Our rehabilitation research group studies how people regain movement in their hands. We need a pair of open exoskeleton gloves that measure how far each finger and the thumb is bent while the wearer moves them. The gloves do not drive the hand. Wearers must still be able to pick things up and feel them, so palm and fingertips stay free of hard parts.

The two hands exchange readings without a cable between them. The recognised hand sign appears as text at the right wrist, and each digit shows a light while its glove is on. The power supply may lie on the table. Between sessions the gloves are shown on jointed wooden hands, which they must fit.

We build and repair the gloves ourselves, for indoor use. This must be a cheap product.

| Item | Target or limit |
|---|---|
| Volume | 10 pairs a year |
| Finger bend read, both joints at once | knuckle -10 to 90°, middle joint 0 to 110° |
| Thumb bend read, first free joint | 0 to 60° |
| Steps told apart, flat hand to fist | 5° |
| Resistance at any finger joint | at most 50 N mm |
| Height above back of hand | at most 55 mm |
| Thickness in palm and under fingers | at most 4 mm, soft |
| Worn mass per hand, without supply | at most 160 g |
| Supply | 4.5 V, 0.72 W for the pair, 15 h |
| Wooden hand | back arched to 80 mm radius, palm 80 mm wide; fingers 16 mm thick, 19.4 mm apart |
| Its finger segments | first 29 mm (index, little) or 35 mm (middle, ring); second 24 mm |
| Its forearm | 58 mm across, tapering to 49 mm over 83 mm |
| Wearers' first segments | up to 45 mm |

# The design

**What the hand asks for**

The hard case is the full fist. The knuckle at 90° and the middle joint at 110° turn the second finger segment through 200°, and whatever is fixed to it ends up below the knuckle. The loads are only the sensor's own drag. The limits on resistance and height therefore shape the design more than strength does.

**1. One sensor per digit, on the back of the hand**

A rotary sensor beside each joint would read the joints separately. Between neighbouring fingers there is only 19.4 - 16 = 3.4 mm, so it does not fit. I put the sensors on the back of the hand and link each to its finger.

The link ends on the second segment, which leaves the fingertip bare. One reading then covers knuckle and middle joint together. The end joint is not read. On the thumb, only the first free joint is read.

**2. A slider on a strip, not a lever on a shaft**

The linkage needs about 42 mm of movement at the hand. A lever swinging ±60° would have to be 42 / (2 sin 60°) = 24 mm long. A slider carries its ball only 12 to 14 mm above the rail's base and needs no shaft bearing.

Each finger slider has 45 mm of travel over a sealed, self-adhesive membrane potentiometer with 50 mm of active length. The thumb has 22 mm of travel over a 25 mm strip. A spring plunger in the slider wipes the strip with 1 to 2 N. At a friction of 0.25 that gives at most 0.5 N of drag.

**3. A rod that reaches round the knuckle**

In a full fist the middle finger's saddle ball lies 74 mm below the slider's ball, measured square to the rail. The rod must span more than that, and it spans 79 mm.

A straight rod fails, because the line between the balls then runs through the hand itself, on the wrist side of the knuckle's axis. So the rod is an arch, bent through 105° with two 11 mm legs. The bend radius is 32 mm for the middle and ring fingers and 29 mm for the index and little fingers. The short rods span 73 to 75 mm.

The rods are 2 mm stainless wire, which takes an M2 thread directly. The worst pull, in the little finger's fist, is 0.5 / (cos 68° × (1 - 0.15/0.29)) = 2.8 N. Here 0.15 is greased friction and 0.29 is the estimated friction at which the slider would lock. The weakest section is the thread's core where the thread ends: 2.8 N × 15.5 mm / 0.34 mm³ = 130 MPa. Annealed 304 yields at about 200 MPa.

The thumb's saddle ball stays 17 mm or more above the joint's axis as the thumb bends, so a straight 15 mm stud between two shorter links is enough.

**4. Rails that face the pull**

In a fist the rod pulls at up to 68° to the rail. The finger rails fall 8° toward the knuckles, since a level rail would meet that pull more steeply. They fan out 5° apart to follow the fingers.

The slider's shoe is 16 × 10 × 1.4 mm and runs with 0.2 mm of play on each face in a T-slot. Its fin stands 2 mm to one side, so that the ball pulls only 3 mm off the shoe's middle. PTFE grease is part of the design.

The rail's lips close in at the front and stop the slider. A self-tapping screw stops it at the wrist end. The strip takes no stop load.

**5. Fitting the chain to a finger**

Bought M2 ball links join slider, rod and saddle, and their swivel absorbs sideways spread of the fingers. Three things adjust:
- The link's bolt clamps anywhere along an arc slot in the fin. Two 6 mm washers spread its load on the plastic.
- The links screw along the rod. On a finger, threadlock made for plastics then fixes the saddle's link, and the slider's link stays free to adjust.
- For long fingers, the rod is bent to a larger radius.

**6. Soft loops, hard parts on the outside**

Elastic webbing 1 mm thick holds everything. The palm and knuckle straps run on under the back plate, and the forearm straps run under the wrist tray, so strap tension passes through no glue joint. Hook tabs close the loops at any length. At a lap the thickness is 1 + 0.6 + 1 = 2.6 mm.

The thumb bracket is stitched to the palm strap on both sides of its rail, which keeps it from tipping.

**7. Wrist units and wiring**

Each forearm carries a 72 × 40 mm board with an ATmega32A, whose 10-bit converter resolves 50 / 1024 = 0.05 mm of slider travel. HC-05 radios link the hands. The right board also carries a 16 × 2 character display. The software that recognises the signs has yet to be written and tested. Each digit has a lamp that is lit while its battery box is switched on.

Five strips need 15 wires and the lamps three contacts, so one keyed 18-way plug serves each hand. The wires leave the rails at the wrist end and hang in a slack loop over the wrist. Each hand has a box of three AA cells on the table.

**Making ten pairs**

- **Plates, thumb brackets, sliders, saddles, trays:** PLA, filament printed. Ten pairs do not repay a mould. Plates and brackets stand on their wrist ends, so the T-slots print nearly upright without supports. Sliders stand on their shoes, whose soles come smooth off the bed.
- **Rods:** wire cut and threaded while straight; the finger rods are then bent once.
- **Straps and bands:** elastic webbing, hot-cut so that the ends do not fray.
- **Pads and cushions:** foam sheet and double-sided foam tape, cut to outline.
- **Boards:** FR4, 1.6 mm; the controller and the connectors are through-hole parts that can be soldered by hand.
- **Bought:** strips, plungers, ball links, screws, lamps, radios, display, battery boxes and wooden hands.

**Assembly and service**

1. Slide the strips into the rails from the wrist end and stick them down. Fit the lamps and their wires.
2. Sew the tabs on. Glue and stitch the straps to plate and bracket.
3. On the bench, glue the plunger into each slider and bolt on its link. On the rail there is too little room for driver and spanner.
4. Grease each slider, push it in and fit the stop screw.
5. Bolt the second link to its saddle, with the rod screwed in (on the fingers, with a drop of threadlock). Swing the slider's link upright and screw the rod into that.
6. Solder the boards, screw them to their trays and strap them on. Plug in the harness and the battery.
7. Set bolts and links to suit the wearer, drawing a slider out to reach its bolt, then calibrate with a flat hand and a fist.

To change a strip, take out the stop screw, draw the slider out, peel the strip off and unlatch its three contacts from the plug.

**Check against the brief**

| Target | Verdict |
|---|---|
| Finger bend | Missed in part. On the wooden hand's proportions the sliders take in the whole range, with about -21.6 to +20.8 mm of ±22.5, but a straight finger reads only to about 60° at the knuckle. The wooden middle joints stop at 60°, so the full fist must be tried on a wearer |
| Thumb bend | Met: about -10 to +9 mm of ±11 |
| 5° steps | Missed. Near straight, 5° moves the slider 1.7 mm. Over the last tenth of a closing fist it runs back by up to about 1.5 mm, so two bends share one reading |
| Resistance | To be tested: about 2.3 N × 8.4 mm = 19 N mm at the middle finger's knuckle in a fist; the other joints and poses have to be worked out too |
| Height | Met: about 47 mm at the middle finger's arch, with the knuckle bent back 10° and the middle joint at about 35° |
| Palm thickness | Met under the fingers and across the palm: 2.6 mm. Missed at the ball of the thumb, where the thumb bracket's hard edge reaches round toward the palm; its comfort in a grasp is to be tested |
| Worn mass | To be tested: estimated 105 g left, 135 g right |
| Supply | 4.5 V: met by three cells. (0.07 + 0.09) A × 4.5 V = 0.72 W is right on the limit with estimated currents, so they must be measured, and lamps or backlight dimmed if they come out higher. 15 h takes 1,350 mAh from the right cells before they drop below the radio's 3.6 V: to be tested |
| 45 mm segments | Missed with the two standard rods, which suit about 36 mm on the middle finger. Longer fingers need a rod bent to them, about 39 mm radius for 45 mm; to be tested |
| Fit to wooden hand | Met: the back plate's 81 mm radius is the hand's 80 mm plus 1 mm of strap, the saddles are open shells of 8.7 mm inner radius, which press 0.3 mm into the soft 1 mm band on a 16 mm finger, and the trays share the forearm's 3° taper |
| Volume | Met: no piece needs a mould |
| Cheap product | Not costed: parts and working hours must be priced before release |

One reading cannot separate two joints, which the brief doesn't ask. Three weak spots stay open. The sliders depend on their grease, with estimated locking at a friction of 0.29, which dry PLA can reach; friction must be measured in use, and the shoe lengthened if it comes near. The rods flex by up to about 0.8 mm in a fist, which blurs the reading there until the cord below replaces them. The rear travel margin is only 0.9 mm, so each chain must be set with care; the cord's travel has to allow for that setting.

**Sliders that turn back, and a hard edge in the grasp**

- **Finger rods:** a sprung cord over the back of both joints must replace them, so that bending either joint always draws the slider the same way, on long fingers too. Its travel and added resistance have to be worked out.
- **Thumb bracket:** it must sit further round toward the back of the hand, and be narrower on that side to clear the hand's edge, so that only soft strap faces the palm. The thumb's travel then has to be worked out again.

Both must change before the model below is released: it still has the bent wire finger rods, and the thumb bracket whose hard edge reaches round toward the palm.

design.py (build123d, millimetres) builds the pieces and their assembly, and ends with product, the parts list, where each made piece names the folder of its shop programs. Its other words: bodies: what moves as one, the first standing still; joins: how the copies of a body hold; joints: a tree, each at 0 in the pose drawn; stops: copies that meet at the end of a range; loops: pins that close a linkage; cables: drawn only; order: each copy with the way it comes from, and how far; show: about six seconds of the product at work; yearly: how many are made in a year; spec: the ratings, loads, sizes and flows of such a product; drives: what moves each axis. Part 1 of 2:

FILE: design.py
"""A pair of finger-sensing hand exoskeletons on two wooden display hands.

Each digit draws a slider along a strip potentiometer, through a saddle, two ball links and a rod.
Hand frame: origin in the wrist, Z to the fingertips, Y into the palm, X toward the little finger of
the right hand. Sizes are given for the right hand (side = 1); the left hand (side = -1) mirrors them.
"""

import math
from collections import namedtuple
from functools import cache

from build123d import *


LEFT, RIGHT = -1, 1
SIDES = {LEFT: "left", RIGHT: "right"}
FINGERS = ("index", "middle", "ring", "little")
DIGITS = (*FINGERS, "thumb")
ACROSS = dict(zip(FINGERS, (-1.5, -0.5, 0.5, 1.5)))
PITCH = 2.54  # pin headers and DIP packages

FOOT_R, ARM_TAPER, ARM_H = 29, 3, 83
WRIST_Z, WRIST_R = 95, 23
CROWN_R, CROWN_Y = 80, 65  # the arch of the back of the hand, and its axis
PALM_ROWS = [  # z, thumb edge, little-finger edge, back, palm, corner radius
    (14, -24.5, 24.5, -19, 20, 16),
    (26, -28.5, 30, -16.3, 20, 15),
    (41, -33, 35, -15, 19, 13),
    (55, -37, 38, -15, 17, 11),
    (72, -40.5, 38.5, -15, 14.5, 9),
    (90, -41.5, 37.5, -15, 13, 9),
    (108, -41.5, 37, -15, 13, 9),
]
PALM_TOP = [(-43, 104), (-8, 106.5), (39, 100)]
FINGER_X, FINGER_PITCH = -2.3, 19.4
KNUCKLE = {"index": (2, 100.5), "middle": (-3.5, 103), "ring": (-3.5, 101.5), "little": (2, 97)}  # y, z
LONG_PHALANX, SHORT_PHALANX, MIDDLE_PHALANX, TIP_L = 35, 29, 24, 25
PROXIMAL = {"index": SHORT_PHALANX, "middle": LONG_PHALANX, "ring": LONG_PHALANX, "little": SHORT_PHALANX}
ROOT_R, FINGER_R, JOINT_R = 8.3, 8, 7.4
TONGUE_T, TONGUE_R, PIN_D, WOOD_PLAY = 3, 3.5, 2, 0.15
KNUCKLE_RANGE, JOINT_RANGE = (-10, 90), (0, 60)
THENAR_R, THENAR_FROM, THENAR_TO, THUMB_GAP_Z = 14, -13, 11, 73

STAND = {LEFT: (-90, -7), RIGHT: (91, 24)}
PALM_POSE = {LEFT: (-4.5, 0, -4), RIGHT: (37, 5.5, -5)}  # turn, nod, lean
THENAR = {LEFT: (-30, 14.5, 44, 15, 20), RIGHT: (-35, 15.5, 54, 4, 15)}  # x, y, z, splay, turn
THUMB_JOINT = {LEFT: (-44.5, 25.5, 78, 20, 0), RIGHT: (-48.5, 27.5, 92.5, 22, -17)}
BENDS = {
    LEFT: {"index": (20, 6, 8), "middle": (9, 17, 20), "ring": (8, 29, 27), "little": (17, 5, 3), "thumb": (14, 14)},
    RIGHT: {"index": (33, 2, 30), "middle": (-9, 42, 55), "ring": (-9, 50, 25), "little": (10, 18, 50), "thumb": (40, 55)},
}
# Place of the bolt along the arc slot, and how far each link is screwed onto the rod
FINGER_SETTINGS = {"index": (-6.5, 5), "middle": (-4, 5.5), "ring": (-5, 6), "little": (-7, 7)}
SETTINGS = {LEFT: {**FINGER_SETTINGS, "thumb": (0.5, 5)}, RIGHT: {**FINGER_SETTINGS, "thumb": (-2, 5)}}

# Sealed membrane potentiometers, and the ball plungers that wipe them
FINGER_TRAVEL, THUMB_TRAVEL = 45, 22
STRIP_W, STRIP_T, POTTING_W, POTTING_T, POTTING_L = 7, 0.5, 4.5, 1.7, 3
WIPER_D, WIPER_L, WIPER_COLLAR_D, WIPER_COLLAR_T, WIPER_BALL, WIPER_SEAT = 3, 4, 3.6, 0.6, 2.4, 3.1

# Rails, back plate and thumb bracket. Heights count from the underside of the rail.
SHELL_T, FIT, LEAD_IN = 1.6, 0.2, 0.3
SHOE_W, SHOE_T, SHOE_L, WIPER_BOSS_D = 10, 1.4, 16, 5
RAIL_W, BED_H, LEDGE_H, LIP_T, RIB_CHAMFER = 13, 1.8, 2.4, 1.2, 0.8
SHOE_H = LEDGE_H + FIT
RAIL_H = SHOE_H + SHOE_T + FIT + LIP_T
RAIL_BACK, RAIL_FRONT = 12, 5
RAIL_TILT, RAIL_UPRIGHT, WEDGE_H = 8, 4, 11
WEB_W, WEB_TO = 3, -10  # joins neighbouring rails where they run close, at the wrist end
STOP_X, STOP_D, STOP_L, STOP_HOLE, STOP_PILOT, STOP_BOSS_D = 4.9, 2.2, 8, 2.4, 1.7, 5.4
RAIL_X, RAIL_Z, RAIL_PITCH, RAIL_FAN = 0.5, 72, 15, 5
THUMB_RAIL_Z, THUMB_RISER = 3, 4
PLATE_FROM = RAIL_Z - FINGER_TRAVEL / 2 - RAIL_BACK
PLATE_OUTLINE = [(-35, 101), (-35, 84), (-28.5, PLATE_FROM), (26.5, PLATE_FROM), (32.5, 86), (33, 97)]
RIM_OUTLINE, RIM_H = [(-34, 86), (-28.5, 45), (-27.3, 45), (-32.8, 86)], 0.8
PAD_OUTLINE = [(-17, 83), (-17, 56.5), (27, 56.5), (27, 78.5)]
PLATE_CORNER, PLATE_BEVEL, PAD_CORNER = 2, 0.5, 1.5
WING_ANGLE, WING_W, HEEL_ANGLE, BEAD_D = 50, 7, 36, 2.2
BRACKET_FROM, BRACKET_TO, WING_TIP = THUMB_RAIL_Z - THUMB_TRAVEL / 2 - RAIL_BACK, 20.5, 31
STITCH_D, STITCH_PITCH, PLATE_STITCHES = 1.5, 5, [(-28.5, 71), (-29.2, 76)]  # the plate's holes lie between its rim and the index rail
WING_STITCHES, WING_STITCH_Z = 9, 5  # the row spans the palm strap and the thumb strap of either hand
HEEL_STITCHES, HEEL_STITCH_ANGLE = 5, 30
LED_X, LED_H, LED_Z, LED_LEAD, LED_SEAT = -8.8, 5, 19, 9, 1.8

# Sliders, saddles, links and rods
FIN_T, FIN_L, FIN_H, FIN_CENTRE, FIN_X = 3, 24, 13, 11.2, -2
SLOT_R, SLOT_TOP, SLOT_HALF, BOLT_HOLE = 16, 14, 8, 2.3
WASHER_D, WASHER_T = 6, 0.5
SADDLE_Z, SADDLE_L, SADDLE_T, SADDLE_ANGLE = 13, 13, 1.4, 48
TAIL_T, TAIL_EYE_R, TAIL_FLARE = 3.6, 3.2, 4
FINGER_EYE, FINGER_HUMP = (-8, 12), (10, 17)
THUMB_EYE, THUMB_HUMP = (-10, 17), (10, 20)
BALL_D, BALL_COLLAR, BALL_NECK = 4.8, 3, 2.2
LINK_L, SHORT_LINK_L, LINK_EYE_D, LINK_T, LINK_SHANK_D, LINK_THREAD = 18, 14, 7, 2.4, 4, 9
SLIDER_BALL_X, SADDLE_BALL_X = FIN_X + FIN_T / 2 + WASHER_T + BALL_COLLAR, TAIL_T / 2 + BALL_COLLAR
ROD_D, ROD_THREAD, ROD_LEG = 2, 8.5, 11
ROD_BEND, LONG_ROD_R, SHORT_ROD_R = 105, 32, 29
ROD_BEND_R = {finger: LONG_ROD_R if length == LONG_PHALANX else SHORT_ROD_R for finger, length in PROXIMAL.items()}
THUMB_ROD_L, THUMB_ROD_THREAD = 15, 6

# Straps and bands: plush-faced elastic, each closed by a hook tab that grips anywhere along it
# They are drawn at their cut length. The wearer pulls each tab on by 15% of the loop, which gives about 4 N
STRAP_T, STRAP_W, BAND_T, STRETCH = 1, 14, 1, 0.3
TAB_T, TAB_W, TAB_L, LAP_FROM, LAP_L = 0.6, 11, 16, 14, 22
BAND_START, BAND_WRAP, BAND_LAP, BAND_TAB_L = 150, 300, 125, 8
KNUCKLE_STRAP_TOP = (92, -0.09, -0.42)  # z at the middle of the hand, slope along x, slope along y
THUMB_STRAP_TOP = (85.5, 0.3, -0.4)
PALM_STRAP_TOP, PALM_STRAP_SLOPE = (55, 0, 0), 9
ARM_STRAP_Z, ARM_STRAP_STEP, ARM_TAB_R = {"lower": 11, "upper": 65}, 45, 26

# Wrist units
BOARD_W, BOARD_L, BOARD_T, BOARD_CORNER, BOARD_HOLES = 40, 72, 1.6, 3, (34, 66)
TRAY_FLOOR, LEAD_ROOM, TRAY_RIM, TRAY_SEAT_W, BOSS_D = 1.4, 2.5, 1.2, 30, 5.6
TRAY_Z = 45
UNIT = {LEFT: (1, 50), RIGHT: (33, 41)}  # turn about the forearm, height
CHIP_AT, CHIP_ROWS, CHIP_H = (1, -2), 15.24, 5
SOCKET_H, HEADER_H = 8.5, 2.5
DISPLAY_W, DISPLAY_L, DISPLAY_HOLES, DISPLAY_AT = 36, 80, (31, 75), (-3.5, 1.5)  # 1602 character module
DISPLAY_PINS = (15.5, 32 - 7.5 * PITCH)
DISPLAY_SOCKET_AT = (DISPLAY_AT[0] + DISPLAY_PINS[0], DISPLAY_AT[1] + DISPLAY_PINS[1])
HARNESS_AT, POWER_AT, RADIO_SOCKET_AT, RADIO_LEAD_AT = (-0.5, 30), (-10.5, -24), (17.3, -16), (16, -16)
RADIO_W, RADIO_L, RADIO_T = 16, 37, 1.2  # HC-05 on its carrier
RADIO_AT, RADIO_HOLES_Y = (-3, -28), 1.5  # the pin end of the left radio
PIN_W, PIN_L, PIN_TAIL, PIN_GRIP, PIN_HOLE, LEAD_HOLE, CHIP_HOLE = 0.64, 6, 1.2, 0.04, 1, 1.1, 0.8
Series = namedtuple("Series", "pitch pin hole end_wall top_wall back length plug")
CRIMP = Series(PITCH, PIN_W, PIN_HOLE, 0.8, 0.8, 2.2, 7.5, 13)
PHD = Series(2, 0.5, 0.75, 0.95, 0.5, 1.5, 6.5, 8)  # JST PHD: the S18B-PHDSS is 19.9 wide and 5 high
SHROUD_FLOOR, HARNESS_WAYS = 1.5, 9
CUSHION = (12, 24, SOCKET_H + HEADER_H - CHIP_H)
CUSHIONS_AT = [(LEFT, -7), (RIGHT, -12.5), (RIGHT, 12.5)]  # along the controller

# Battery boxes for three AA cells
BOX_W, BOX_L, BOX_H, BOX_WALL, LID_H = 48, 68, 18, 1.2, 5
BOX_AT = {LEFT: (-60, 104, 21), RIGHT: (20, 122, 15)}  # x, y, turn
CELL_D, CELL_L, CELL_BAY, CELL_PITCH, CELL_Y = 14.3, 50.3, 14.6, 15.3, -4

# Wiring; the loose turns of single wires are gathered into one loom
WIRE_D, BUS_D, LEAD_D, COUPLING_L, SIGNAL = 0.6, 0.5, 1.3, 28, "#3848b8 plastic"
COUPLINGS = {  # middle, and the direction from the battery's side to the board's
    "behind the left arm": ((-80, 42, 1.3), (-1, 0, 0)), "left": ((0, 12, 42), (0.14, 0, 1)), "right": ((3, 36, 37), (-0.05, -0.1, -1))}
LOOM = {  # the loom's course over the wrist in the hand's frame, and how far its wires stray
    LEFT: [(19, -19.5, 31, 2), (23.5, -16, 24.5, 4), (24, -15, 16, 5.5), (24, -14, 5, 6), (21, -19, -2, 4), (14, -24.5, -2, 3), (9, -26.5, 5, 3),
           (7.5, -25, 13, 2.5), (3, -25.5, 18.5, 2), (-1, -30.5, 15, 2.8)],
    RIGHT: [(-19, -20, 30.5, 3.5), (-26, -14, 24, 7), (-29.5, -4, 16, 6), (-28, 1, 4, 3), (-28, -3, -5, 3), (-23.5, -15, -6, 4), (-17, -22, -2, 4.5),
            (-14, -24, 5, 2), (-9.5, -27, 9.5, 1.5), (-5.5, -31.5, 4.5, 2.2)]}
THUMB_LOOM = {LEFT: [(36, 14, 16.5), (32, 3, 19.5), (29, -6, 15)], RIGHT: [(-44, 17, 26), (-36, 11, 17)]}


# Places

def at(side, x=0, y=0, z=0, rx=0, ry=0, rz=0):
    """A place on the right hand, or its mirror image on the left."""
    return Location((side * x, y, z), (rx, side * ry, side * rz))


def point(place, x=0, y=0, z=0):
    return (place * Pos(x, y, z)).position


def way(place, x=0, y=0, z=0):
    return point(place, x, y, z) - place.position


def arm_r(z):
    return FOOT_R - z * math.tan(math.radians(ARM_TAPER))


def crown_y(x, lift=0):
    return CROWN_Y - math.sqrt((CROWN_R + lift) ** 2 - x * x)


def travel(digit):
    return THUMB_TRAVEL if digit == "thumb" else FINGER_TRAVEL


def hand_place(side):
    turn, nod, lean = PALM_POSE[side]
    return Pos(*STAND[side], WRIST_Z) * Rot(Z=turn) * Rot(-nod, lean, 0)


def knuckle_place(side, finger):
    return at(side, FINGER_X + ACROSS[finger] * FINGER_PITCH, *KNUCKLE[finger])


def splayed(side, x, y, z, splay, turn):
    """Z leans away from the hand by splay; -Y looks outward, and toward the palm by turn."""
    return at(side, x, y, z, ry=-splay) * at(side, rz=-90 - turn)


def thenar_place(side):
    return splayed(side, *THENAR[side])


def thumb_place(side):
    return splayed(side, *THUMB_JOINT[side])


def ball_side(side, digit):
    """Along the rail's x, from the fin to the link."""
    return -side if digit == "thumb" else side


def rail_foot(side, finger):
    """On the back plate's underside, below the middle of a finger's rail."""
    roll = math.degrees((RAIL_X + ACROSS[finger] * RAIL_PITCH) / (CROWN_R + STRAP_T))
    return at(side, 0, CROWN_Y, RAIL_Z, rz=roll) * at(side, y=-CROWN_R - STRAP_T, ry=ACROSS[finger] * RAIL_FAN)


def rail_place(side, digit):
    """Under the middle of the digit's travel, in the hand's frame: -Y up from the skin, Z along the travel."""
    if digit == "thumb":
        return thenar_place(side) * Pos(0, -THENAR_R - STRAP_T - THUMB_RISER, THUMB_RAIL_Z)
    reach = (FINGER_TRAVEL + SHOE_L) / 2
    return rail_foot(side, digit) * at(side, z=reach, rz=-ACROSS[digit] * RAIL_UPRIGHT) * Rot(X=-RAIL_TILT) * Pos(Z=-reach)


def stop_place(stroke, out=1):
    """The screw that closes a rail at the wrist end, in the rail's frame."""
    return Pos(out * STOP_X, -RAIL_H, -(stroke + SHOE_L + STOP_D) / 2) * Rot(X=90)


def slot_height(z):
    return SLOT_TOP - SLOT_R + math.sqrt(SLOT_R ** 2 - z * z)


def rod_ends(digit, more=0):
    """Both ends of a rod, drawn out by more; each looks back along its leg."""
    if digit == "thumb":
        return [Rot(X=turn) * Pos(Z=-THUMB_ROD_L / 2 - more) for turn in (0, 180)]
    bend = Pos(Y=ROD_BEND_R[digit])
    return [bend * Rot(X=lean) * bend.inverse() * Rot(X=turn) * Pos(Z=-ROD_LEG - more) for lean, turn in ((ROD_BEND / 2, 0), (-ROD_BEND / 2, 180))]


def chain(side, digit, bends=None):
    """Where the pieces of one digit stand at these bends; the rod's length gives the slider's place."""
    thumb, bends, hand = digit == "thumb", bends or BENDS[side][digit], hand_place(side)
    joint, bones = hand * (thumb_place(side) if thumb else knuckle_place(side, digit)), []
    for bend, length in zip(bends, (MIDDLE_PHALANX, TIP_L) if thumb else (PROXIMAL[digit], MIDDLE_PHALANX, TIP_L)):
        bones.append(joint * Rot(X=-bend))
        joint = bones[-1] * Pos(Z=length)
    out = ball_side(side, digit)
    bolt_z, screwed = SETTINGS[side][digit]
    rail = hand * rail_place(side, digit)
    links = rod_ends(digit, (SHORT_LINK_L if thumb else LINK_L) - screwed)
    span = links[1].position - links[0].position
    eye_z, eye_h = THUMB_EYE if thumb else FINGER_EYE
    front = bones[-2] * Pos(out * SADDLE_BALL_X, -eye_h, eye_z) * Rot(Y=90 * out)
    seen, height = point(rail.inverse() * front), slot_height(bolt_z)
    slid = seen.Z - math.sqrt(span.length ** 2 - (seen.X - out * SLIDER_BALL_X) ** 2 - (seen.Y + height) ** 2) - bolt_z
    back = rail * Pos(out * SLIDER_BALL_X, -height, slid + bolt_z) * Rot(Y=90 * out)
    chord = (front.position - back.position).normalized()
    across = way(rail, x=1) + way(bones[-2], x=1)
    rod = Plane(back.position, across - chord * across.dot(chord), chord).location * Plane(links[0].position, (1, 0, 0), span).location.inverse()
    return {"bones": bones, "rail": rail, "slid": slid, "slider": rail * Pos(Z=slid) * Rot(Y=90 - 90 * out), "stop": rail * stop_place(travel(digit), out),
            "balls": [back, front], "rod": rod, "links": [rod * link for link in links]}


def led_place(side, digit):
    """At the ends of the lamp's leads, in the hand's frame."""
    if digit == "thumb":
        return thenar_place(side) * at(side, rz=WING_ANGLE) * at(side, WING_W - 3, -THENAR_R - STRAP_T - SHELL_T - 0.25, WING_TIP - LED_LEAD - LED_SEAT + 0.5)
    return rail_foot(side, digit) * at(side, LED_X, -LED_H, LED_Z)


def board_place(side):
    """Underside of the controller board: x across the forearm, y up along it, z outward."""
    turn, z = UNIT[side]
    return Pos(*STAND[side]) * Rot(Z=turn) * Pos(0, -arm_r(z), z) * Rot(X=90 - ARM_TAPER) * Pos(Z=STRAP_T + TRAY_FLOOR + LEAD_ROOM)


def box_place(side):
    x, y, turn = BOX_AT[side]
    return Pos(x, y) * Rot(Z=turn)


def coupling_place(name):
    """The leads come in at -Y and go on at +Y."""
    middle, along = map(Vector, COUPLINGS[name])
    flat = Vector(0, -1, 0) if along.Z else Vector(0, 0, 1)
    return Plane(middle, along.cross(flat), along.cross(flat).cross(along)).location


# Wooden hand, bought

ALONG_X = (0, 90, 0)
BASE = (Align.CENTER, Align.CENTER, Align.MIN)
TOP = (Align.CENTER, Align.CENTER, Align.MAX)


@cache
def mitre(sign):
    """What a phalanx lacks at a joint, so that its faces meet at both ends of the range: ahead (1) or behind (-1)."""
    far = 3 * FINGER_R
    drop = far * math.tan(math.radians(JOINT_RANGE[1] / 2))
    with BuildPart() as part:
        with BuildSketch(Plane.YZ):
            Polygon((0, 0), (far, -sign * drop), (far, sign * far), (-far, sign * far), (-far, 0), align=None)
        extrude(amount=far, both=True)
    return part.part


@cache
def tongue_slot(start, end):
    """The room that a tongue sweeps between two bends"""
    with BuildPart() as part:
        with BuildSketch(Plane.YZ):
            Circle(TONGUE_R + WOOD_PLAY)
            for bend in (start, (2 * start + end) / 3, (start + 2 * end) / 3, end):
                Rectangle(2 * TONGUE_R, ROOT_R + 1, rotation=-bend, align=(Align.CENTER, Align.MIN))
        extrude(amount=TONGUE_T / 2 + WOOD_PLAY, both=True)
    return part.part


@cache
def tongue(reach):
    with BuildPart() as part:
        with BuildSketch(Plane.YZ):
            with Locations((0, reach / 2)):
                SlotCenterToCenter(reach, 2 * TONGUE_R, rotation=90)
            Circle(PIN_D / 2 + 0.04, mode=Mode.SUBTRACT)
        extrude(amount=TONGUE_T / 2, both=True)
    return part.part


def pinned(radius):
    """In the part being built: the pin through a ball, and its sunk ends."""
    Cylinder(PIN_D / 2, 2 * radius - 2, rotation=ALONG_X)
    with Locations((radius, 0, 0), (-radius, 0, 0)):
        Cylinder(PIN_D / 2, 1.2, rotation=ALONG_X, mode=Mode.SUBTRACT)


@cache
def joint_ball():
    slot = tongue_slot(JOINT_RANGE[0] - 3, JOINT_RANGE[1] + 3)
    with BuildPart() as part:
        Sphere(JOINT_R, rotation=ALONG_X)
        add(slot, mode=Mode.SUBTRACT)
        pinned(JOINT_R)
    return part.part


def head(place):
    """In the part being built: the far end of a phalanx, a mitre with a slotted ball."""
    add(place * mitre(1), mode=Mode.SUBTRACT)
    with Locations(place):
        Sphere(JOINT_R - 0.5, rotation=ALONG_X, mode=Mode.SUBTRACT)
    add(place * joint_ball())


def socket():
    """In the part being built: the near end of a phalanx, a mitre with a socket and a tongue."""
    add(mitre(-1), mode=Mode.SUBTRACT)
    Sphere(JOINT_R + WOOD_PLAY, rotation=ALONG_X, mode=Mode.SUBTRACT)
    add(tongue(JOINT_R))


def make_forearm():
    with BuildPart() as part:
        with BuildSketch(Plane.XZ) as outline:
            Polygon((0, 0), (FOOT_R, 0), (arm_r(ARM_H), ARM_H), (0, ARM_H), align=None)
            chamfer(outline.vertices().sort_by(Axis.X)[-1], 0.3)
            fillet(outline.vertices().group_by(Axis.Y)[-1].sort_by(Axis.X)[-1], 1.2)
        revolve(axis=Axis.Z)
        with Locations((0, 0, WRIST_Z)):
            Sphere(WRIST_R)
    return part.part


def palm_section(z, thumb_edge, little_edge, back, palm, corner):
    with BuildSketch(Plane.XY.offset(z)) as section:
        Polygon((thumb_edge, back - 1), (little_edge, back - 1), (little_edge, palm), (thumb_edge, palm), align=None)
        with Locations((0, back + CROWN_R)):
            Circle(CROWN_R, mode=Mode.INTERSECT)
        fillet(section.vertices(), corner)
    return section.sketch


@cache
def knuckle_room():
    """The room that a finger's root sweeps in the palm."""
    r = ROOT_R + 2 * WOOD_PLAY
    with BuildPart() as part:
        with BuildSketch(Plane.YZ):
            SlotCenterPoint((2 * r, 0), (0, 0), 2 * r)
            Polygon((0, 0), (4 * r, 0), (4 * r, 2 * r), (-1.3 * r, 2 * r), (-r * math.cos(math.radians(10)), -r * math.sin(math.radians(10))), align=None)
        extrude(amount=r, both=True)
        fillet([edge for face in part.faces().filter_by(Plane.YZ) for edge in face.edges() if edge.center().Z < 1.5 * r and edge.center().Y < 3.5 * r], r - 0.1)
    return part.part


@cache
def thenar(side):
    """The ball of the thumb, up to its first joint."""
    joint = thenar_place(side).inverse() * thumb_place(side)
    neck = joint * Pos(Z=-6)
    rows = [(Pos(Z=THENAR_TO), THENAR_R), (Pos(neck.position.X / 4, neck.position.Y / 4, THENAR_TO + 9), THENAR_R - 3), (neck, FINGER_R)]
    with BuildPart() as part:
        with BuildSketch(Plane.XZ):
            with BuildLine():
                Polyline((0, THENAR_FROM - THENAR_R), (0, THENAR_TO), (THENAR_R, THENAR_TO), (THENAR_R, THENAR_FROM))
                RadiusArc((THENAR_R, THENAR_FROM), (0, THENAR_FROM - THENAR_R), THENAR_R)
            make_face()
        revolve(axis=Axis.Z)
        for place, r in rows:
            with BuildSketch(Plane(place)):
                Circle(r)
        loft(ruled=True)
        with Locations(neck):
            Cylinder(FINGER_R, 7, align=BASE)
        head(joint)
    return part.part


def thumb_gap(side):
    """The slit between thumb and palm, which the knuckle strap passes"""
    _, thumb_edge, little_edge, back, _, corner = PALM_ROWS[-2]
    palm_face, gap = PALM_ROWS[-3][4], STRAP_T + 0.5
    with BuildPart() as part:
        with BuildSketch(Plane.XY.offset(THUMB_GAP_Z)):
            with Locations((side * (thumb_edge + little_edge) / 2, (back + palm_face) / 2)):
                RectangleRounded(little_edge - thumb_edge + 2 * gap, palm_face - back + 2 * gap, corner)
        extrude(amount=30)
    return part.part


def palm(side):
    sections = [palm_section(*row) for row in PALM_ROWS]
    thumb = thenar_place(side) * thenar(side) - thumb_gap(side)
    with BuildPart() as part:
        loft(sections)
        with BuildSketch(Plane.XZ):
            with BuildLine():
                ThreePointArc(*PALM_TOP)
                Polyline(PALM_TOP[2], (PALM_TOP[2][0], 120), (PALM_TOP[0][0], 120), PALM_TOP[0])
            make_face()
        extrude(amount=30, both=True, mode=Mode.SUBTRACT)
        for finger in FINGERS:
            add(knuckle_place(RIGHT, finger) * knuckle_room(), mode=Mode.SUBTRACT)
            add(knuckle_place(RIGHT, finger) * Rot(X=180) * tongue(ROOT_R))
        if side == LEFT:
            mirror(about=Plane.YZ, mode=Mode.REPLACE)
        add(thumb)
        Sphere(WRIST_R, mode=Mode.SUBTRACT)
    return part.part


def make_left_palm():
    return palm(LEFT)


def make_right_palm():
    return palm(RIGHT)


def proximal_phalanx(length):
    with BuildPart() as part:
        with BuildSketch(Plane.XZ):
            with BuildLine():
                Polyline((0, -ROOT_R), (0, length + 1), (FINGER_R, length + 1), (ROOT_R, 0))
                RadiusArc((ROOT_R, 0), (0, -ROOT_R), ROOT_R)
            make_face()
        revolve(axis=Axis.Z)
        add(tongue_slot(180 - KNUCKLE_RANGE[1], 180 - KNUCKLE_RANGE[0]), mode=Mode.SUBTRACT)
        Cylinder(PIN_D / 2, 2 * TONGUE_T, rotation=ALONG_X)
        with Locations((0, -ROOT_R, 7.5)):
            Box(2.6, 3, 1, mode=Mode.SUBTRACT)
        head(Pos(Z=length))
    return part.part


def make_long_phalanx():
    return proximal_phalanx(LONG_PHALANX)


def make_short_phalanx():
    return proximal_phalanx(SHORT_PHALANX)


def make_middle_phalanx():
    with BuildPart() as part:
        Cylinder(FINGER_R, MIDDLE_PHALANX + 2, align=BASE)
        socket()
        head(Pos(Z=MIDDLE_PHALANX))
    return part.part


def make_fingertip():
    with BuildPart() as part:
        with BuildSketch(Plane.XZ):
            with BuildLine():
                Polyline((0, TIP_L), (0, 0), (FINGER_R, 0))
                Spline((FINGER_R, 0), (7.6, 9), (6.1, 17.5), (3.6, 23.2), (0, TIP_L), tangents=((0, 1), (-1, 0)))
            make_face()
        revolve(axis=Axis.Z)
        socket()
    return part.part


# Printed pieces

FIN_PLANE = Plane((0, 0, 0), (0, 0, 1), (1, 0, 0))  # x along the digit, y up from the skin


@cache
def rail_block(stroke, depth):
    """Long at the wrist end, where it is cut off flush with its plate."""
    with BuildPart() as part:
        with BuildSketch(Plane.XY.offset(stroke / 2 + RAIL_FRONT)) as section:
            with Locations((0, -RAIL_H)):
                Rectangle(RAIL_W, RAIL_H + depth, align=(Align.CENTER, Align.MIN))
            chamfer(section.vertices().group_by(Axis.Y)[0], RIB_CHAMFER)
        extrude(amount=-stroke - RAIL_FRONT - RAIL_BACK - 4)
        chamfer(part.edges().group_by(Axis.Z)[-1].sort_by(Axis.Y)[0], RIB_CHAMFER - 0.2)
        with Locations(stop_place(stroke)):
            Cylinder(STOP_BOSS_D / 2, RAIL_H + depth - 1.5, align=TOP)
    return part.part


@cache
def rail_hollow(stroke):
    """A T-slot for the slider's shoe above a closed bed for the strip. The lips close in at the front and stop the wiper's boss"""
    back, front, up = -stroke / 2 - RAIL_BACK - 5, stroke / 2 + RAIL_FRONT + 2 * FIT, (Align.CENTER, Align.MAX, Align.MIN)
    fin_side, fin_face, boss_side = FIN_X - FIN_T / 2 - FIT, FIN_X + FIN_T / 2 + FIT, WIPER_BOSS_D / 2 + FIT
    stop = stroke / 2 + WIPER_BOSS_D / math.sqrt(2)
    with BuildPart() as part:
        with Locations((0, -BED_H, -front)):
            Box(STRIP_W + 2 * FIT, RAIL_H - LIP_T - BED_H, 2 * front, align=up)
        with Locations((0, -LEDGE_H, back)):
            Box(SHOE_W + 2 * FIT, SHOE_T + 2 * FIT, front - back, align=up)
        with BuildSketch(Plane.XZ.offset(LEDGE_H)):
            Polygon((fin_side, back), (boss_side, back), (boss_side, stop - boss_side), (fin_face, stop - fin_face), (fin_face, front), (fin_side, front), align=None)
        extrude(amount=RAIL_H)
        with Locations((0, POTTING_T - BED_H - STRIP_T + FIT / 2, back)):
            Box(POTTING_W + 2 * FIT, POTTING_T + 2 * FIT, -stroke / 2 - RAIL_FRONT - back, align=up)
        with Locations(stop_place(stroke)):
            Cylinder(STOP_HOLE / 2, RAIL_H - LEDGE_H, align=TOP)
            Cylinder(STOP_PILOT / 2, STOP_L + 0.5, align=TOP)
    return part.part


def arched(outline, inner, thickness, corner, bevel=0):
    """A plate that follows the back of the hand."""
    with BuildPart() as part:
        with BuildSketch(Plane.XZ) as plan:
            Polygon(*outline, align=None)
            fillet(plan.vertices(), corner)
        extrude(amount=30, both=True)
        with Locations((0, CROWN_Y, 0)):
            Cylinder(inner + thickness, 120, align=BASE, mode=Mode.INTERSECT)
            Cylinder(inner, 120, align=BASE, mode=Mode.SUBTRACT)
        if bevel:
            skin_side = part.faces().sort_by(SortBy.AREA)[-2:].sort_by(Axis.Y)[-1]
            chamfer(skin_side.edges(), bevel)
    return part.part


@cache
def lamp_seat():
    """A block between two rails that takes the ends of a lamp's leads; it grows from the plate at 45 degrees."""
    with BuildPart() as part:
        with BuildSketch(FIN_PLANE.offset(0.6)):
            Polygon((LED_SEAT, 1.5), (-1, 1.5), (-2.5 - LED_H, -LED_H), (LED_SEAT, -LED_H), align=None)
        extrude(amount=3, both=True)
        Box(PITCH + 0.8, 1, LED_SEAT + 1, align=BASE, mode=Mode.SUBTRACT)
    return part.part


@cache
def make_right_back_plate():
    inner = CROWN_R + STRAP_T
    shell, rim = arched(PLATE_OUTLINE, inner, SHELL_T, PLATE_CORNER, PLATE_BEVEL), arched(RIM_OUTLINE, inner + SHELL_T / 2, SHELL_T / 2 + RIM_H, 0.4)
    with BuildPart() as part:
        for finger in FINGERS:
            add(rail_place(RIGHT, finger) * rail_block(FINGER_TRAVEL, WEDGE_H))
            add(led_place(RIGHT, finger) * lamp_seat())
        with Locations(*[rail_place(RIGHT, finger) * Pos(RAIL_W / 2 - 0.2, RIB_CHAMFER + 0.2 - RAIL_H, WEB_TO) for finger in FINGERS[:-1]]):
            Box(WEB_W, RAIL_H + WEDGE_H, FINGER_TRAVEL, align=(Align.MIN, Align.MIN, Align.MAX))
        with Locations((0, CROWN_Y, 0)):
            Cylinder(inner + SHELL_T / 2, 120, align=BASE, mode=Mode.SUBTRACT)
        split(bisect_by=Plane.XY.offset(PLATE_FROM))
        add([shell, rim])
        for finger in FINGERS:
            add(rail_place(RIGHT, finger) * rail_hollow(FINGER_TRAVEL), mode=Mode.SUBTRACT)
        with Locations(*[Pos(x, crown_y(x), z) * Rot(Z=math.degrees(x / inner)) * Rot(X=90) for x, z in PLATE_STITCHES]):
            Cylinder(STITCH_D / 2, STRAP_T + SHELL_T + 0.5, align=BASE, mode=Mode.SUBTRACT)
    return part.part


def make_left_back_plate():
    right = make_right_back_plate()
    with BuildPart() as part:
        add(right)
        mirror(about=Plane.YZ, mode=Mode.REPLACE)
    return part.part


@cache
def make_right_thumb_bracket():
    inner, rail = THENAR_R + STRAP_T, thenar_place(RIGHT).inverse() * rail_place(RIGHT, "thumb")
    middle, wing = inner + SHELL_T / 2, Rot(Z=WING_ANGLE)
    block, hollow = (shape.mirror(Plane.YZ) for shape in (rail_block(THUMB_TRAVEL, THUMB_RISER + 3), rail_hollow(THUMB_TRAVEL)))
    with BuildPart() as part:
        with BuildSketch(Plane.XY.offset(BRACKET_FROM)):
            with BuildLine():
                arc = CenterArc((0, 0), middle, -90 - HEEL_ANGLE, HEEL_ANGLE + WING_ANGLE)
                PolarLine(arc @ 1, WING_W, WING_ANGLE)
                offset(amount=SHELL_T / 2)
            make_face()
            with Locations(wing * Pos(WING_W, -inner - BEAD_D / 2 - 0.1)):
                Circle(BEAD_D / 2)
        extrude(amount=WING_TIP - BRACKET_FROM)
        with BuildSketch(Plane(wing * Rot(X=90))):
            with BuildLine():
                sweep_up = ThreePointArc((-9, BRACKET_TO - 1), (-1, BRACKET_TO + 2.5), (WING_W - 5, WING_TIP + 0.5))
                Polyline(sweep_up @ 1, (-30, WING_TIP + 0.5), (-30, BRACKET_TO - 1), sweep_up @ 0)
            make_face()
            with Locations((WING_W - 3, WING_STITCH_Z)), GridLocations(0, STITCH_PITCH, 1, WING_STITCHES):
                Circle(STITCH_D / 2)
        extrude(amount=30, both=True, mode=Mode.SUBTRACT)
        with Locations(Rot(Z=-HEEL_STITCH_ANGLE) * Rot(X=90)), GridLocations(0, STITCH_PITCH, 1, HEEL_STITCHES):
            Cylinder(STITCH_D / 2, inner + 2 * SHELL_T, align=BASE, mode=Mode.SUBTRACT)
        add(rail * block)
        split(bisect_by=Plane.XY.offset(BRACKET_FROM))
        Cylinder(inner, 2 * WING_TIP, mode=Mode.SUBTRACT)
        add(rail * hollow, mode=Mode.SUBTRACT)
    return part.part


def make_left_thumb_bracket():
    right = make_right_thumb_bracket()
    with BuildPart() as part:
        add(right)
        mirror(about=Plane.YZ, mode=Mode.REPLACE)
    return part.part


def make_slider():
    """In the rail's frame; turned end for end, it serves the other hand. Its shoe and the rail's slot are greased with PTFE."""
    shoe_top, ends = SHOE_H + SHOE_T, slot_height(SLOT_HALF)
    with BuildPart() as part:
        with BuildSketch(Plane.XZ.offset(SHOE_H)) as shoe:
            Rectangle(SHOE_W, SHOE_L)
            chamfer(shoe.vertices(), LEAD_IN)
        extrude(amount=SHOE_T)
        with BuildSketch(Plane.XZ.offset(SHOE_H)):
            Circle(WIPER_BOSS_D / 2)
        extrude(amount=WIPER_L + 1)
        with BuildSketch(FIN_PLANE.offset(FIN_X)):
            with Locations((0, FIN_CENTRE)):
                Ellipse(FIN_L / 2, FIN_H / 2)
            with Locations((0, shoe_top)):
                Trapezoid(SHOE_L + 4, 3.5, 50, rotation=180, align=(Align.CENTER, Align.MAX))
            SlotArc(Edge.make_three_point_arc((-SLOT_HALF, ends), (0, SLOT_TOP), (SLOT_HALF, ends)), BOLT_HOLE, mode=Mode.SUBTRACT)
        extrude(amount=FIN_T / 2, both=True)
        # Seat for the wiper, whose spring presses it onto its collar
        with Locations(Pos(Y=-SHOE_H) * Rot(X=90)):
            Cylinder(WIPER_SEAT / 2, WIPER_L + FIT, align=BASE, mode=Mode.SUBTRACT)
            Cylinder(WIPER_COLLAR_D / 2 + FIT / 2, WIPER_COLLAR_T, align=BASE, mode=Mode.SUBTRACT)
    return part.part


def saddle(eye, hump):
    (eye_z, eye_h), inner = eye, FINGER_R - STRETCH + BAND_T
    back, front, top = SADDLE_Z - SADDLE_L / 2, SADDLE_Z + SADDLE_L / 2, inner + SADDLE_T
    with BuildPart() as part:
        with BuildSketch(Plane.YZ):
            with Locations((-inner - SADDLE_T / 2, SADDLE_Z)):
                Rectangle(SADDLE_T, SADDLE_L)
        revolve(axis=Axis.Z, revolution_arc=SADDLE_ANGLE)
        mirror(about=Plane.YZ)
        with BuildSketch(FIN_PLANE) as tail:
            Polygon((back, top - 0.8), (front, top - 0.8), (front, top + 1), hump, (eye_z, eye_h + TAIL_EYE_R), (eye_z, eye_h - TAIL_EYE_R), (back - 3, top + 0.5), align=None)
            fillet(tail.vertices().sort_by(Axis.Y)[-1], 4)
            with Locations(eye):
                Circle(TAIL_EYE_R)
                Circle(BOLT_HOLE / 2, mode=Mode.SUBTRACT)
        extrude(amount=TAIL_T / 2, both=True)
        # The tail's root fans out toward the front edge.
        for z, half in ((front - TAIL_FLARE - 1, TAIL_T / 2 - 0.3), (front, TAIL_FLARE)):
            with BuildSketch(Plane.XY.offset(z)):
                Polygon((-half, 1 - top), (-TAIL_T / 2 + 0.5, -top - 0.9), (TAIL_T / 2 - 0.5, -top - 0.9), (half, 1 - top), align=None)
        loft()
    return part.part


def make_finger_saddle():
    return saddle(FINGER_EYE, FINGER_HUMP)


def make_thumb_saddle():
    return saddle(THUMB_EYE, THUMB_HUMP)


def make_wrist_tray():
    """Carries the board clear of the skin, on a seat that fits the forearm's taper"""
    floor, seat_r = LEAD_ROOM + TRAY_FLOOR, arm_r(TRAY_Z) + STRAP_T
    flare = BOARD_L * math.tan(math.radians(ARM_TAPER))
    with BuildPart() as part:
        with BuildSketch():
            RectangleRounded(BOARD_W, BOARD_L, BOARD_CORNER)
        extrude(amount=-floor)
        with BuildSketch():
            RectangleRounded(BOARD_W - 2 * TRAY_RIM, BOARD_L - 2 * TRAY_RIM, BOARD_CORNER - TRAY_RIM)
        extrude(amount=-LEAD_ROOM, mode=Mode.SUBTRACT)
        with Locations((0, 0, -floor)):
            Box(TRAY_SEAT_W, BOARD_L, 3.5, align=TOP)
        with GridLocations(*BOARD_HOLES, 2, 2):
            Cylinder(BOSS_D / 2, floor + 3.5, align=TOP)
        with Locations(Pos(Z=-floor) * Rot(X=ARM_TAPER - 90) * Pos(Y=seat_r)):
            Cone(seat_r + flare, seat_r - flare, 2 * BOARD_L, mode=Mode.SUBTRACT)
        with GridLocations(*BOARD_HOLES, 2, 2):
            Cylinder(0.9, 6, align=TOP, mode=Mode.SUBTRACT)
    return part.part


# Rods

def arched_rod(finger):
    back, front = rod_ends(finger)
    with BuildPart() as part:
        with BuildLine() as path:
            first = Line(back.position, point(back, z=ROD_LEG))
            last = Line(point(front, z=ROD_LEG), front.position)
            ThreePointArc(first @ 1, (0, 0, 0), last @ 0)
        with BuildSketch(Plane(back)):
            Circle(ROD_D / 2)
        sweep(path=path.line)
        chamfer([edge for face in part.faces().filter_by(GeomType.PLANE) for edge in face.edges()], 0.3)
    return part.part


def make_finger_rod():
    return arched_rod("middle")


def make_short_finger_rod():
    return arched_rod("index")


def make_thumb_rod():
    with BuildPart() as part:
        Cylinder(ROD_D / 2, THUMB_ROD_L)
        chamfer(part.edges().filter_by(GeomType.CIRCLE), 0.3)
    return part.part


# Bought parts of the chains

def ball_link(length):
    with BuildPart() as part:
        with BuildSketch(Plane.XZ):
            Polygon((0, 2), (LINK_T / 2 - 0.1, 2), (LINK_SHANK_D / 2, 6), (LINK_SHANK_D / 2, length), (0, length), align=None)
        revolve(axis=Axis.Z)
        with BuildSketch(FIN_PLANE):
            Circle(LINK_EYE_D / 2)
            Polygon((1.5, -3.1), (1.5, 3.1), (8, 1.4), (8, -1.4), align=None)
        extrude(amount=LINK_T / 2, both=True)
        Sphere(BALL_D / 2 + 0.02, rotation=ALONG_X, mode=Mode.SUBTRACT)
        with Locations((0, 0, length)):
            Cylinder(ROD_D / 2, LINK_THREAD, align=TOP, mode=Mode.SUBTRACT)
    return part.part


def make_ball_link():
    return ball_link(LINK_L)


def make_short_ball_link():
    return ball_link(SHORT_LINK_L)


def make_link_ball():
    with BuildPart() as part:
        Sphere(BALL_D / 2)
        with Locations((0, 0, -BALL_COLLAR)):
            Cylinder(1.4, BALL_COLLAR + BALL_NECK, align=BASE)
            Cylinder(2.1, 0.5, align=BASE)
        Cylinder(1.02, 10, mode=Mode.SUBTRACT)
    return part.part


def strip_leads(stroke):
    """Supply, wiper and ground where they leave the potted end, in the rail's frame."""
    return [(k * POTTING_W / 4, POTTING_T / 2 - BED_H - STRIP_T, -stroke / 2 - RAIL_FRONT - POTTING_L) for k in (-1, 0, 1)]


def potentiometer(stroke):
    """A self-adhesive strip in the rail's frame, with its leads potted at the wrist end"""
    length = stroke + 2 * RAIL_FRONT
    with BuildPart() as part:
        with Locations((0, -BED_H - STRIP_T, -length / 2)):
            Box(STRIP_W, STRIP_T, length, align=(Align.CENTER, Align.MIN, Align.MIN))
            Box(POTTING_W, POTTING_T, POTTING_L, align=(Align.CENTER, Align.MIN, Align.MAX))
    return part.part


def make_finger_pot():
    return potentiometer(FINGER_TRAVEL)


def make_thumb_pot():
    return potentiometer(THUMB_TRAVEL)


def make_wiper():
    """In the slider's frame, with its ball pressed in by 0.5 of its 0.8 stroke"""
    with BuildPart() as part:
        with Locations(Pos(Y=-SHOE_H) * Rot(X=90)):
            Cylinder(WIPER_D / 2, WIPER_L, align=BASE)
            Cylinder(WIPER_COLLAR_D / 2, WIPER_COLLAR_T, align=BASE)
        with Locations((0, -BED_H - STRIP_T - WIPER_BALL / 2, 0)):
            Sphere(WIPER_BALL / 2, rotation=(90, 0, 0))
    return part.part


def make_led():
    flange = LED_SEAT + LED_LEAD
    with BuildPart() as part:
        with Locations((0, 0, flange)):
            Cylinder(1.9, 1, align=BASE)
            Cylinder(1.5, 5.2, align=BASE)
        fillet(part.edges().sort_by(Axis.Z)[-1], 1.4)
        with GridLocations(PITCH, 0, 2, 1):
            Box(0.5, 0.5, flange, align=BASE)
    return part.part


def pan_screw(d, length, head_d, head_h):
    with BuildPart() as part:
        Cylinder(head_d / 2, head_h, align=BASE)
        fillet(part.edges().sort_by(Axis.Z)[-1], 0.8)
        with Locations((0, 0, head_h)):
            Box(2, 0.5, 1, align=TOP, mode=Mode.SUBTRACT)
            Box(0.5, 2, 1, align=TOP, mode=Mode.SUBTRACT)
        Cylinder(d / 2, length, align=TOP)
    return part.part


def make_link_bolt():
    return pan_screw(2, 12, 4, 1.6)


def make_board_screw():
    return pan_screw(2.2, 6.5, 4.2, 1.8)


def make_stop_screw():
    return pan_screw(STOP_D, STOP_L, 4.2, 1.8)


def make_nut():
    """With a nylon insert."""
    with BuildPart() as part:
        with BuildSketch():
            RegularPolygon(2, 6, major_radius=False)
        extrude(amount=1.6)
        with Locations((0, 0, 1.6)):
            Cone(1.9, 1.6, 0.6, align=BASE)
        Cylinder(1, 2.2, align=BASE, mode=Mode.SUBTRACT)
    return part.part


def make_washer():
    """At 0.05 N m on the nut, it presses on the slot's cheeks with 8 MPa and holds about 60 N."""
    with BuildPart() as part:
        Cylinder(WASHER_D / 2, WASHER_T, align=BASE)
        Cylinder(1.1, WASHER_T, align=BASE, mode=Mode.SUBTRACT)
    return part.part


# Straps and pads

def facing(azimuth):
    """The direction at an angle from the back of the hand, counted toward +X."""
    return Vector(math.sin(math.radians(azimuth)), -math.cos(math.radians(azimuth)), 0)


def crown_wall(side, azimuth):
    return Plane(Vector(0, CROWN_Y, 0) + facing(side * azimuth) * CROWN_R, z_dir=facing(side * azimuth))


def palm_wall(side, azimuth, low):
    """The plane that presses on the palm's edge (90, -90) or face (180) over a strap's width."""
    column, touch = {-90: 1, 90: 2, 180: 4}[azimuth], []
    for z in (low, low + STRAP_W):
        a, b = next((a, b) for a, b in zip(PALM_ROWS, PALM_ROWS[1:]) if a[0] <= z <= b[0])
        reach = abs(a[column] + (b[column] - a[column]) * (z - a[0]) / (b[0] - a[0])) - STRETCH / 2
        touch.append(facing(side * azimuth) * reach + Vector(0, 0, z))
    return Plane(touch[0], z_dir=facing(side * azimuth + 90).cross(touch[1] - touch[0]))


def thenar_wall(side, azimuth):
    place = thenar_place(side) * at(side, rz=azimuth)
    return Plane(point(place, y=-THENAR_R), z_dir=way(place, y=-1))


def strap_edges(side, top, slope_x, slope_y):
    return [Plane((0, 0, z), z_dir=(-side * slope_x, -slope_y, 1)) for z in (top - STRAP_W, top)]


# A strap's course: the planes that it lies on, the radii between them, the straight ends, the planes of its two edges.

def lapped(walls, radii, edges):
    """A loop that starts on the palm, runs under the back plate, and ends on top of its own start."""
    walls = [*walls, walls[0].offset(STRAP_T + TAB_T)]
    bends = strap_bends(walls, radii)
    span = (strap_point(bends[0], edges[0], 0) - strap_point(bends[-1], edges[0], 1)).length
    return walls, radii, (span - LAP_FROM, LAP_FROM + LAP_L), edges


def knuckle_course(side):
    walls = [palm_wall(side, 180, 75), palm_wall(side, -90, 81), crown_wall(side, -24), crown_wall(side, 21), palm_wall(side, 90, 74)]
    return lapped(walls, [7.5, 8, CROWN_R, 8.5, 7], strap_edges(side, *KNUCKLE_STRAP_TOP))

def palm_course(side):
    heel = THENAR[side][4] - 90 - PALM_STRAP_SLOPE
    walls = [thenar_wall(side, heel), thenar_wall(side, WING_ANGLE), crown_wall(side, -16), crown_wall(side, 15), palm_wall(side, 90, PALM_STRAP_TOP[0] - STRAP_W)]
    return lapped(walls, [THENAR_R, 10, CROWN_R, 12, 11], strap_edges(side, *PALM_STRAP_TOP))


def thumb_course(side):
    return [crown_wall(side, -15), crown_wall(side, -22), thenar_wall(side, WING_ANGLE)], [CROWN_R, 8], (1, 13), strap_edges(side, *THUMB_STRAP_TOP)


def arm_place(level, azimuth, lift=0):
    """On the inside of an arm strap's lower edge, with -Y outward."""
    low = ARM_STRAP_Z[level]
    return Rot(Z=azimuth) * Pos(0, STRETCH - arm_r(low) - lift, low) * Rot(X=-ARM_TAPER)


def arm_course(level):
    """Once round the forearm, under the tray; the lap lies on the far side."""
    low, lap = ARM_STRAP_Z[level], STRAP_T + TAB_T
    lifts = [0] * 7 + [lap * math.cos(math.radians(ARM_STRAP_STEP)), lap, lap]
    places = [arm_place(level, 180 + (k - 0.5) * ARM_STRAP_STEP, lift) for k, lift in enumerate(lifts)]
    walls, r = [Plane(place.position, z_dir=way(place, y=-1)) for place in places], arm_r(low + STRAP_W) - 1.6
    return walls, [r] * 8 + [r + lap], (1, 1), strap_edges(RIGHT, low + STRAP_W, 0, 0)


def tab_place(course):
    """Under the outer end of a hand strap."""
    walls, radii, ends, edges = course
    last = strap_bends(walls, radii)[-1]
    low, high, end = (strap_point(last, edges[k], 1, -TAB_T, ends[1] - short) for k, short in ((0, TAB_L / 2 + 1), (1, TAB_L / 2 + 1), (0, 0)))
    return Plane((low + high) / 2, end - low, walls[-1].z_dir).location


def strap_bends(walls, radii):
    """Each bend as its axis, the direction to its start, its angle and its radius."""
    bends = []
    for a, b, r in zip(walls, walls[1:], radii):
        along = a.z_dir.cross(b.z_dir)
        centre = (b.z_dir.cross(along) * (a.origin.dot(a.z_dir) - r) + along.cross(a.z_dir) * (b.origin.dot(b.z_dir) - r)) / along.dot(along)
        bends.append((Axis(centre, along), a.z_dir, a.z_dir.get_angle(b.z_dir), r))
    return bends


def strap_point(bend, edge, share, lift=0, beyond=0):
    """On an edge of the strap: part of the way round a bend, lifted off the inside, and on along the tangent."""
    axis, start, angle, r = bend
    outward = start.rotate(Axis((0, 0, 0), axis.direction), share * angle)
    on = axis.position + outward * (r + lift) + axis.direction.cross(outward) * beyond
    return on + axis.direction * ((edge.origin - on).dot(edge.z_dir) / axis.direction.dot(edge.z_dir))


def strap(walls, radii, ends, edges):
    bends = strap_bends(walls, radii)
    with BuildPart() as part:
        for edge in edges:
            with BuildSketch(edge):
                with BuildLine():
                    tips = []
                    for lift in (0, STRAP_T):
                        first, last = (edge.to_local_coords(strap_point(bends[-k], edge, k, lift, (2 * k - 1) * ends[k])) for k in (0, 1))
                        reached = first
                        for bend in bends:
                            arc = [edge.to_local_coords(strap_point(bend, edge, k / 6, lift)) for k in range(7)]
                            Line(reached, arc[0])
                            Spline(arc, tangents=None)
                            reached = arc[-1]
                        Line(reached, last)
                        tips.append((first, last))
                    for inner, outer in zip(*tips):
                        Line(inner, outer)
                make_face()
        loft(ruled=True)
    return part.part


def make_left_knuckle_strap():
    return strap(*knuckle_course(LEFT))


def make_right_knuckle_strap():
    return strap(*knuckle_course(RIGHT))


def make_left_palm_strap():
    return strap(*palm_course(LEFT))


def make_right_palm_strap():
    return strap(*palm_course(RIGHT))


def make_left_thumb_strap():
    return strap(*thumb_course(LEFT))


def make_right_thumb_strap():
    return strap(*thumb_course(RIGHT))


def make_lower_arm_strap():
    return strap(*arm_course("lower"))


def make_upper_arm_strap():
    return strap(*arm_course("upper"))


def make_finger_band():
    """Runs under the saddle in one piece, and laps over itself on the palm side."""
    lift = BAND_T + TAB_T
    with BuildPart() as part:
        with BuildSketch(Plane.XY.offset(SADDLE_Z)):
            with BuildLine():
                tips = []
                for r in (FINGER_R - STRETCH, FINGER_R - STRETCH + BAND_T):
                    wrap, lap = CenterArc((0, 0), r, BAND_START - 90, BAND_WRAP), CenterArc((0, lift), r, 0, BAND_LAP)
                    Line(wrap @ 1, lap @ 0)
                    tips.append((wrap @ 0, lap @ 1))
                for inner, outer in zip(*tips):
                    Line(inner, outer)
            make_face()
        extrude(amount=SADDLE_L / 2, both=True)
    return part.part


def make_strap_tab():
    with BuildPart() as part:
        Box(TAB_L, TAB_W, TAB_T, align=BASE)
    return part.part


def curved_tab(r, length):
    """Its inside passes through the origin and faces -Y."""
    with BuildPart() as part:
        with BuildSketch(Plane.YZ):
            Rectangle(TAB_T, TAB_W, align=(Align.MIN, Align.CENTER))
        revolve(axis=Axis((0, -r, 0), (0, 0, 1)), revolution_arc=math.degrees(length / r) / 2)
        mirror(about=Plane.YZ)
    return part.part


def make_arm_tab():
    return curved_tab(ARM_TAB_R, TAB_L)


def make_band_tab():
    return curved_tab(FINGER_R - STRETCH + BAND_T, BAND_TAB_L)


def make_left_pad():
    return arched([(-x, z) for x, z in PAD_OUTLINE[::-1]], CROWN_R, STRAP_T, PAD_CORNER)


def make_right_pad():
    return arched(PAD_OUTLINE, CROWN_R, STRAP_T, PAD_CORNER)


def make_cushion():
    with BuildPart() as part:
        with BuildSketch():
            RectangleRounded(CUSHION[0], CUSHION[1], PAD_CORNER)
        extrude(amount=CUSHION[2])
    return part.part


# Electronics

def on_board(side, spot, turn=0):
    return at(side, *spot, BOARD_T, rz=turn)


def sockets(side):
    """Each part that stands on the board as a piece: its place, its pins as a grid, and their holes."""
    spot, ways, hole = (RADIO_LEAD_AT, 4, LEAD_HOLE) if side == LEFT else (RADIO_SOCKET_AT, 6, PIN_HOLE)
    return {"chip": (on_board(side, CHIP_AT), (CHIP_ROWS, PITCH, 2, 20), CHIP_HOLE),
            "display": (on_board(side, DISPLAY_SOCKET_AT), (PITCH, PITCH, 1, 16), PIN_HOLE),
            "radio": (on_board(side, spot), (PITCH, PITCH, 1, ways), hole),
            "harness": (on_board(side, HARNESS_AT), (PHD.pitch, PHD.pitch, HARNESS_WAYS, 2), PHD.hole),
            "power": (on_board(side, POWER_AT, 90), (PITCH, PITCH, 2, 1), CRIMP.hole)}


def seated(series, rows):
    """A plug's nose in its right-angle header; it is drawn out along +Y."""
    return Pos(0, series.back + SHROUD_FLOOR, series.top_wall + rows * series.pitch / 2)


def plug_place(side, name):
    return sockets(side)[name][0] * (seated(PHD, 2) if name == "harness" else seated(CRIMP, 1))


UPRIGHT = Pos(Z=SHROUD_FLOOR) * Rot(Z=90) * Rot(X=90)  # a plug's nose in an upright header


def radio_place(side):
    """The pin end of the carrier's underside, in the board's frame; the module lies along +Y."""
    if side == LEFT:
        return Pos(*RADIO_AT, BOARD_T + CHIP_H + CUSHION[2])
    return on_board(side, RADIO_SOCKET_AT) * Pos(RADIO_T / 2, 0, SOCKET_H + HEADER_H) * Rot(90, -90, 0)


def board(side):
    with BuildPart() as part:
        with BuildSketch():
            RectangleRounded(BOARD_W, BOARD_L, BOARD_CORNER)
            with GridLocations(*BOARD_HOLES, 2, 2):
                Circle(1.25, mode=Mode.SUBTRACT)
            for place, grid, hole in sockets(side).values():
                with Locations(Pos(Z=-BOARD_T) * place), GridLocations(*grid):
                    Circle(hole / 2, mode=Mode.SUBTRACT)
        extrude(amount=BOARD_T)
    return part.part


def make_left_board():
    return board(LEFT)


def make_right_board():
    return board(RIGHT)


def make_controller():
    """DIP-40 package."""
    with BuildPart() as part:
        with Locations((0, 0, CHIP_H)):
            Box(13.8, 52, 4, align=TOP)
        chamfer(part.edges().group_by(Axis.Z)[-1], 0.4)
        with Locations((0, 26, CHIP_H)):
            Cylinder(1.6, 2, mode=Mode.SUBTRACT)
        with Locations((6.5, 0, 3), (-6.5, 0, 3)):
            Box(1, 50, 0.3, mode=Mode.SUBTRACT)
    return part.part


def make_controller_legs():
    x = CHIP_ROWS / 2
    with BuildPart() as part:
        with Locations((6.4, 0, 3)):
            Box(0.8, 50, 0.3)
        with GridLocations(0, PITCH, 1, 20):
            with Locations(((x + 6.55) / 2, 0, 3)):
                Box(x - 6.25, 1.4, 0.3)
            with Locations((x, 0, 0)):
                Box(0.3, 1.4, 3, align=BASE)
                Box(0.3, 0.5, BOARD_T + PIN_TAIL, align=TOP)
    return part.part


def socket_strip(ways):
    with BuildPart() as part:
        Box(PITCH, ways * PITCH, SOCKET_H, align=BASE)
        with GridLocations(0, PITCH, 1, ways):
            Box(0.4, PIN_W, BOARD_T + PIN_TAIL, align=TOP)
            with Locations((0, 0, SOCKET_H)):
                Box(PIN_W - PIN_GRIP, PIN_W, PIN_L + 0.5, align=TOP, mode=Mode.SUBTRACT)
    return part.part


def make_display_socket():
    return socket_strip(16)


def make_radio_socket():
    return socket_strip(6)


AHEAD = (Align.CENTER, Align.MIN, Align.CENTER)


def shroud(series, ways, rows):
    """A header's body with its keyway and the free ends of its pins, about the plug's nose; open toward +Y."""
    wide, high = ways * series.pitch, rows * series.pitch
    with BuildPart() as part:
        with Locations((0, -SHROUD_FLOOR, 0)):
            Box(wide + 2 * series.end_wall, series.length, high + 2 * series.top_wall, align=AHEAD)
        Box(wide, series.length, high, align=AHEAD, mode=Mode.SUBTRACT)
        with Locations((0, 0, high / 2)):
            Box(2.2, series.length, 2 * series.top_wall, align=AHEAD, mode=Mode.SUBTRACT)
        with Locations(Rot(X=-90)), GridLocations(series.pitch, series.pitch, ways, rows):
            Box(series.pin, series.pin, series.length - 2.5, align=BASE)
    return part.part


def header(series, ways, rows):
    """A shrouded right-angle pin header, open toward +Y."""
    body = shroud(series, ways, rows)
    with BuildPart() as part:
        add(seated(series, rows) * body)
        for row in range(rows):
            y, z = ((rows - 1) / 2 - row) * series.pitch, series.top_wall + (row + 0.5) * series.pitch
            with GridLocations(series.pitch, 0, ways, 1), Locations((0, y - series.pin / 2, z)):
                Box(series.pin, series.back + SHROUD_FLOOR - y, series.pin, align=AHEAD)
                Box(series.pin, series.pin, z + BOARD_T + PIN_TAIL, align=(Align.CENTER, Align.MIN, Align.MAX))
    return part.part


def plug(series, ways, rows):
    """A crimp housing with a key, its nose at the origin."""
    wide, high, cavity = ways * series.pitch, rows * series.pitch, 0.7 * series.pitch
    with BuildPart() as part:
        Box(wide - 0.06, series.plug, high - 0.06, align=AHEAD)
        with Locations((0, 0, high / 2)):
            Box(2, series.length - SHROUD_FLOOR, 2 * series.top_wall - 0.2, align=AHEAD)
        with Locations(Rot(X=-90)), GridLocations(series.pitch, series.pitch, ways, rows):
            Box(series.pin - PIN_GRIP, series.pin, series.length - 2, align=BASE, mode=Mode.SUBTRACT)
            with Locations((0, 0, series.plug)):
                Box(cavity, cavity, 2, align=TOP, mode=Mode.SUBTRACT)
    return part.part


def make_harness_header():
    return header(PHD, HARNESS_WAYS, 2)


def make_harness_plug():
    return plug(PHD, HARNESS_WAYS, 2)


def make_power_header():
    return header(CRIMP, 2, 1)


def make_power_plug():
    return plug(CRIMP, 2, 1)


def make_radio_header():
    return header(CRIMP, 4, 1)


def make_radio_lead_header():
    body = shroud(CRIMP, 4, 1)
    with BuildPart() as part:
        add(UPRIGHT * body)
        with GridLocations(0, PITCH, 1, 4):
            Box(PIN_W, PIN_W, BOARD_T + PIN_TAIL, align=TOP)
    return part.part


def make_radio_plug():
    return plug(CRIMP, 4, 1)


def make_lead_coupling():
    """A mated pair of two-way jumper housings."""
    with BuildPart() as part:
        with GridLocations(0, COUPLING_L / 2, 1, 2):
            Box(2 * PITCH, COUPLING_L / 2 - 0.3, PITCH)
        Box(2 * PITCH - 0.6, 1, PITCH - 0.6)
        with GridLocations(PITCH, COUPLING_L, 2, 2):
            Box(1.8, 4, 1.8, mode=Mode.SUBTRACT)
    return part.part


def make_radio_carrier():
    """With its regulator, button and lamp."""
    with BuildPart() as part:
        Box(RADIO_W, RADIO_L, RADIO_T, align=(Align.CENTER, Align.MIN, Align.MIN))
        with Locations((0, RADIO_HOLES_Y, 0)), GridLocations(PITCH, 0, 6, 1):
            Cylinder(PIN_HOLE / 2, RADIO_T, align=BASE, mode=Mode.SUBTRACT)
        for x, size in ((-5.5, (1.6, 0.8, 0.6)), (-1, (2.9, 1.6, 1.1)), (4.5, (4, 3, 1.5))):
            with Locations((x, 6, RADIO_T)):
                Box(*size, align=BASE)
    return part.part
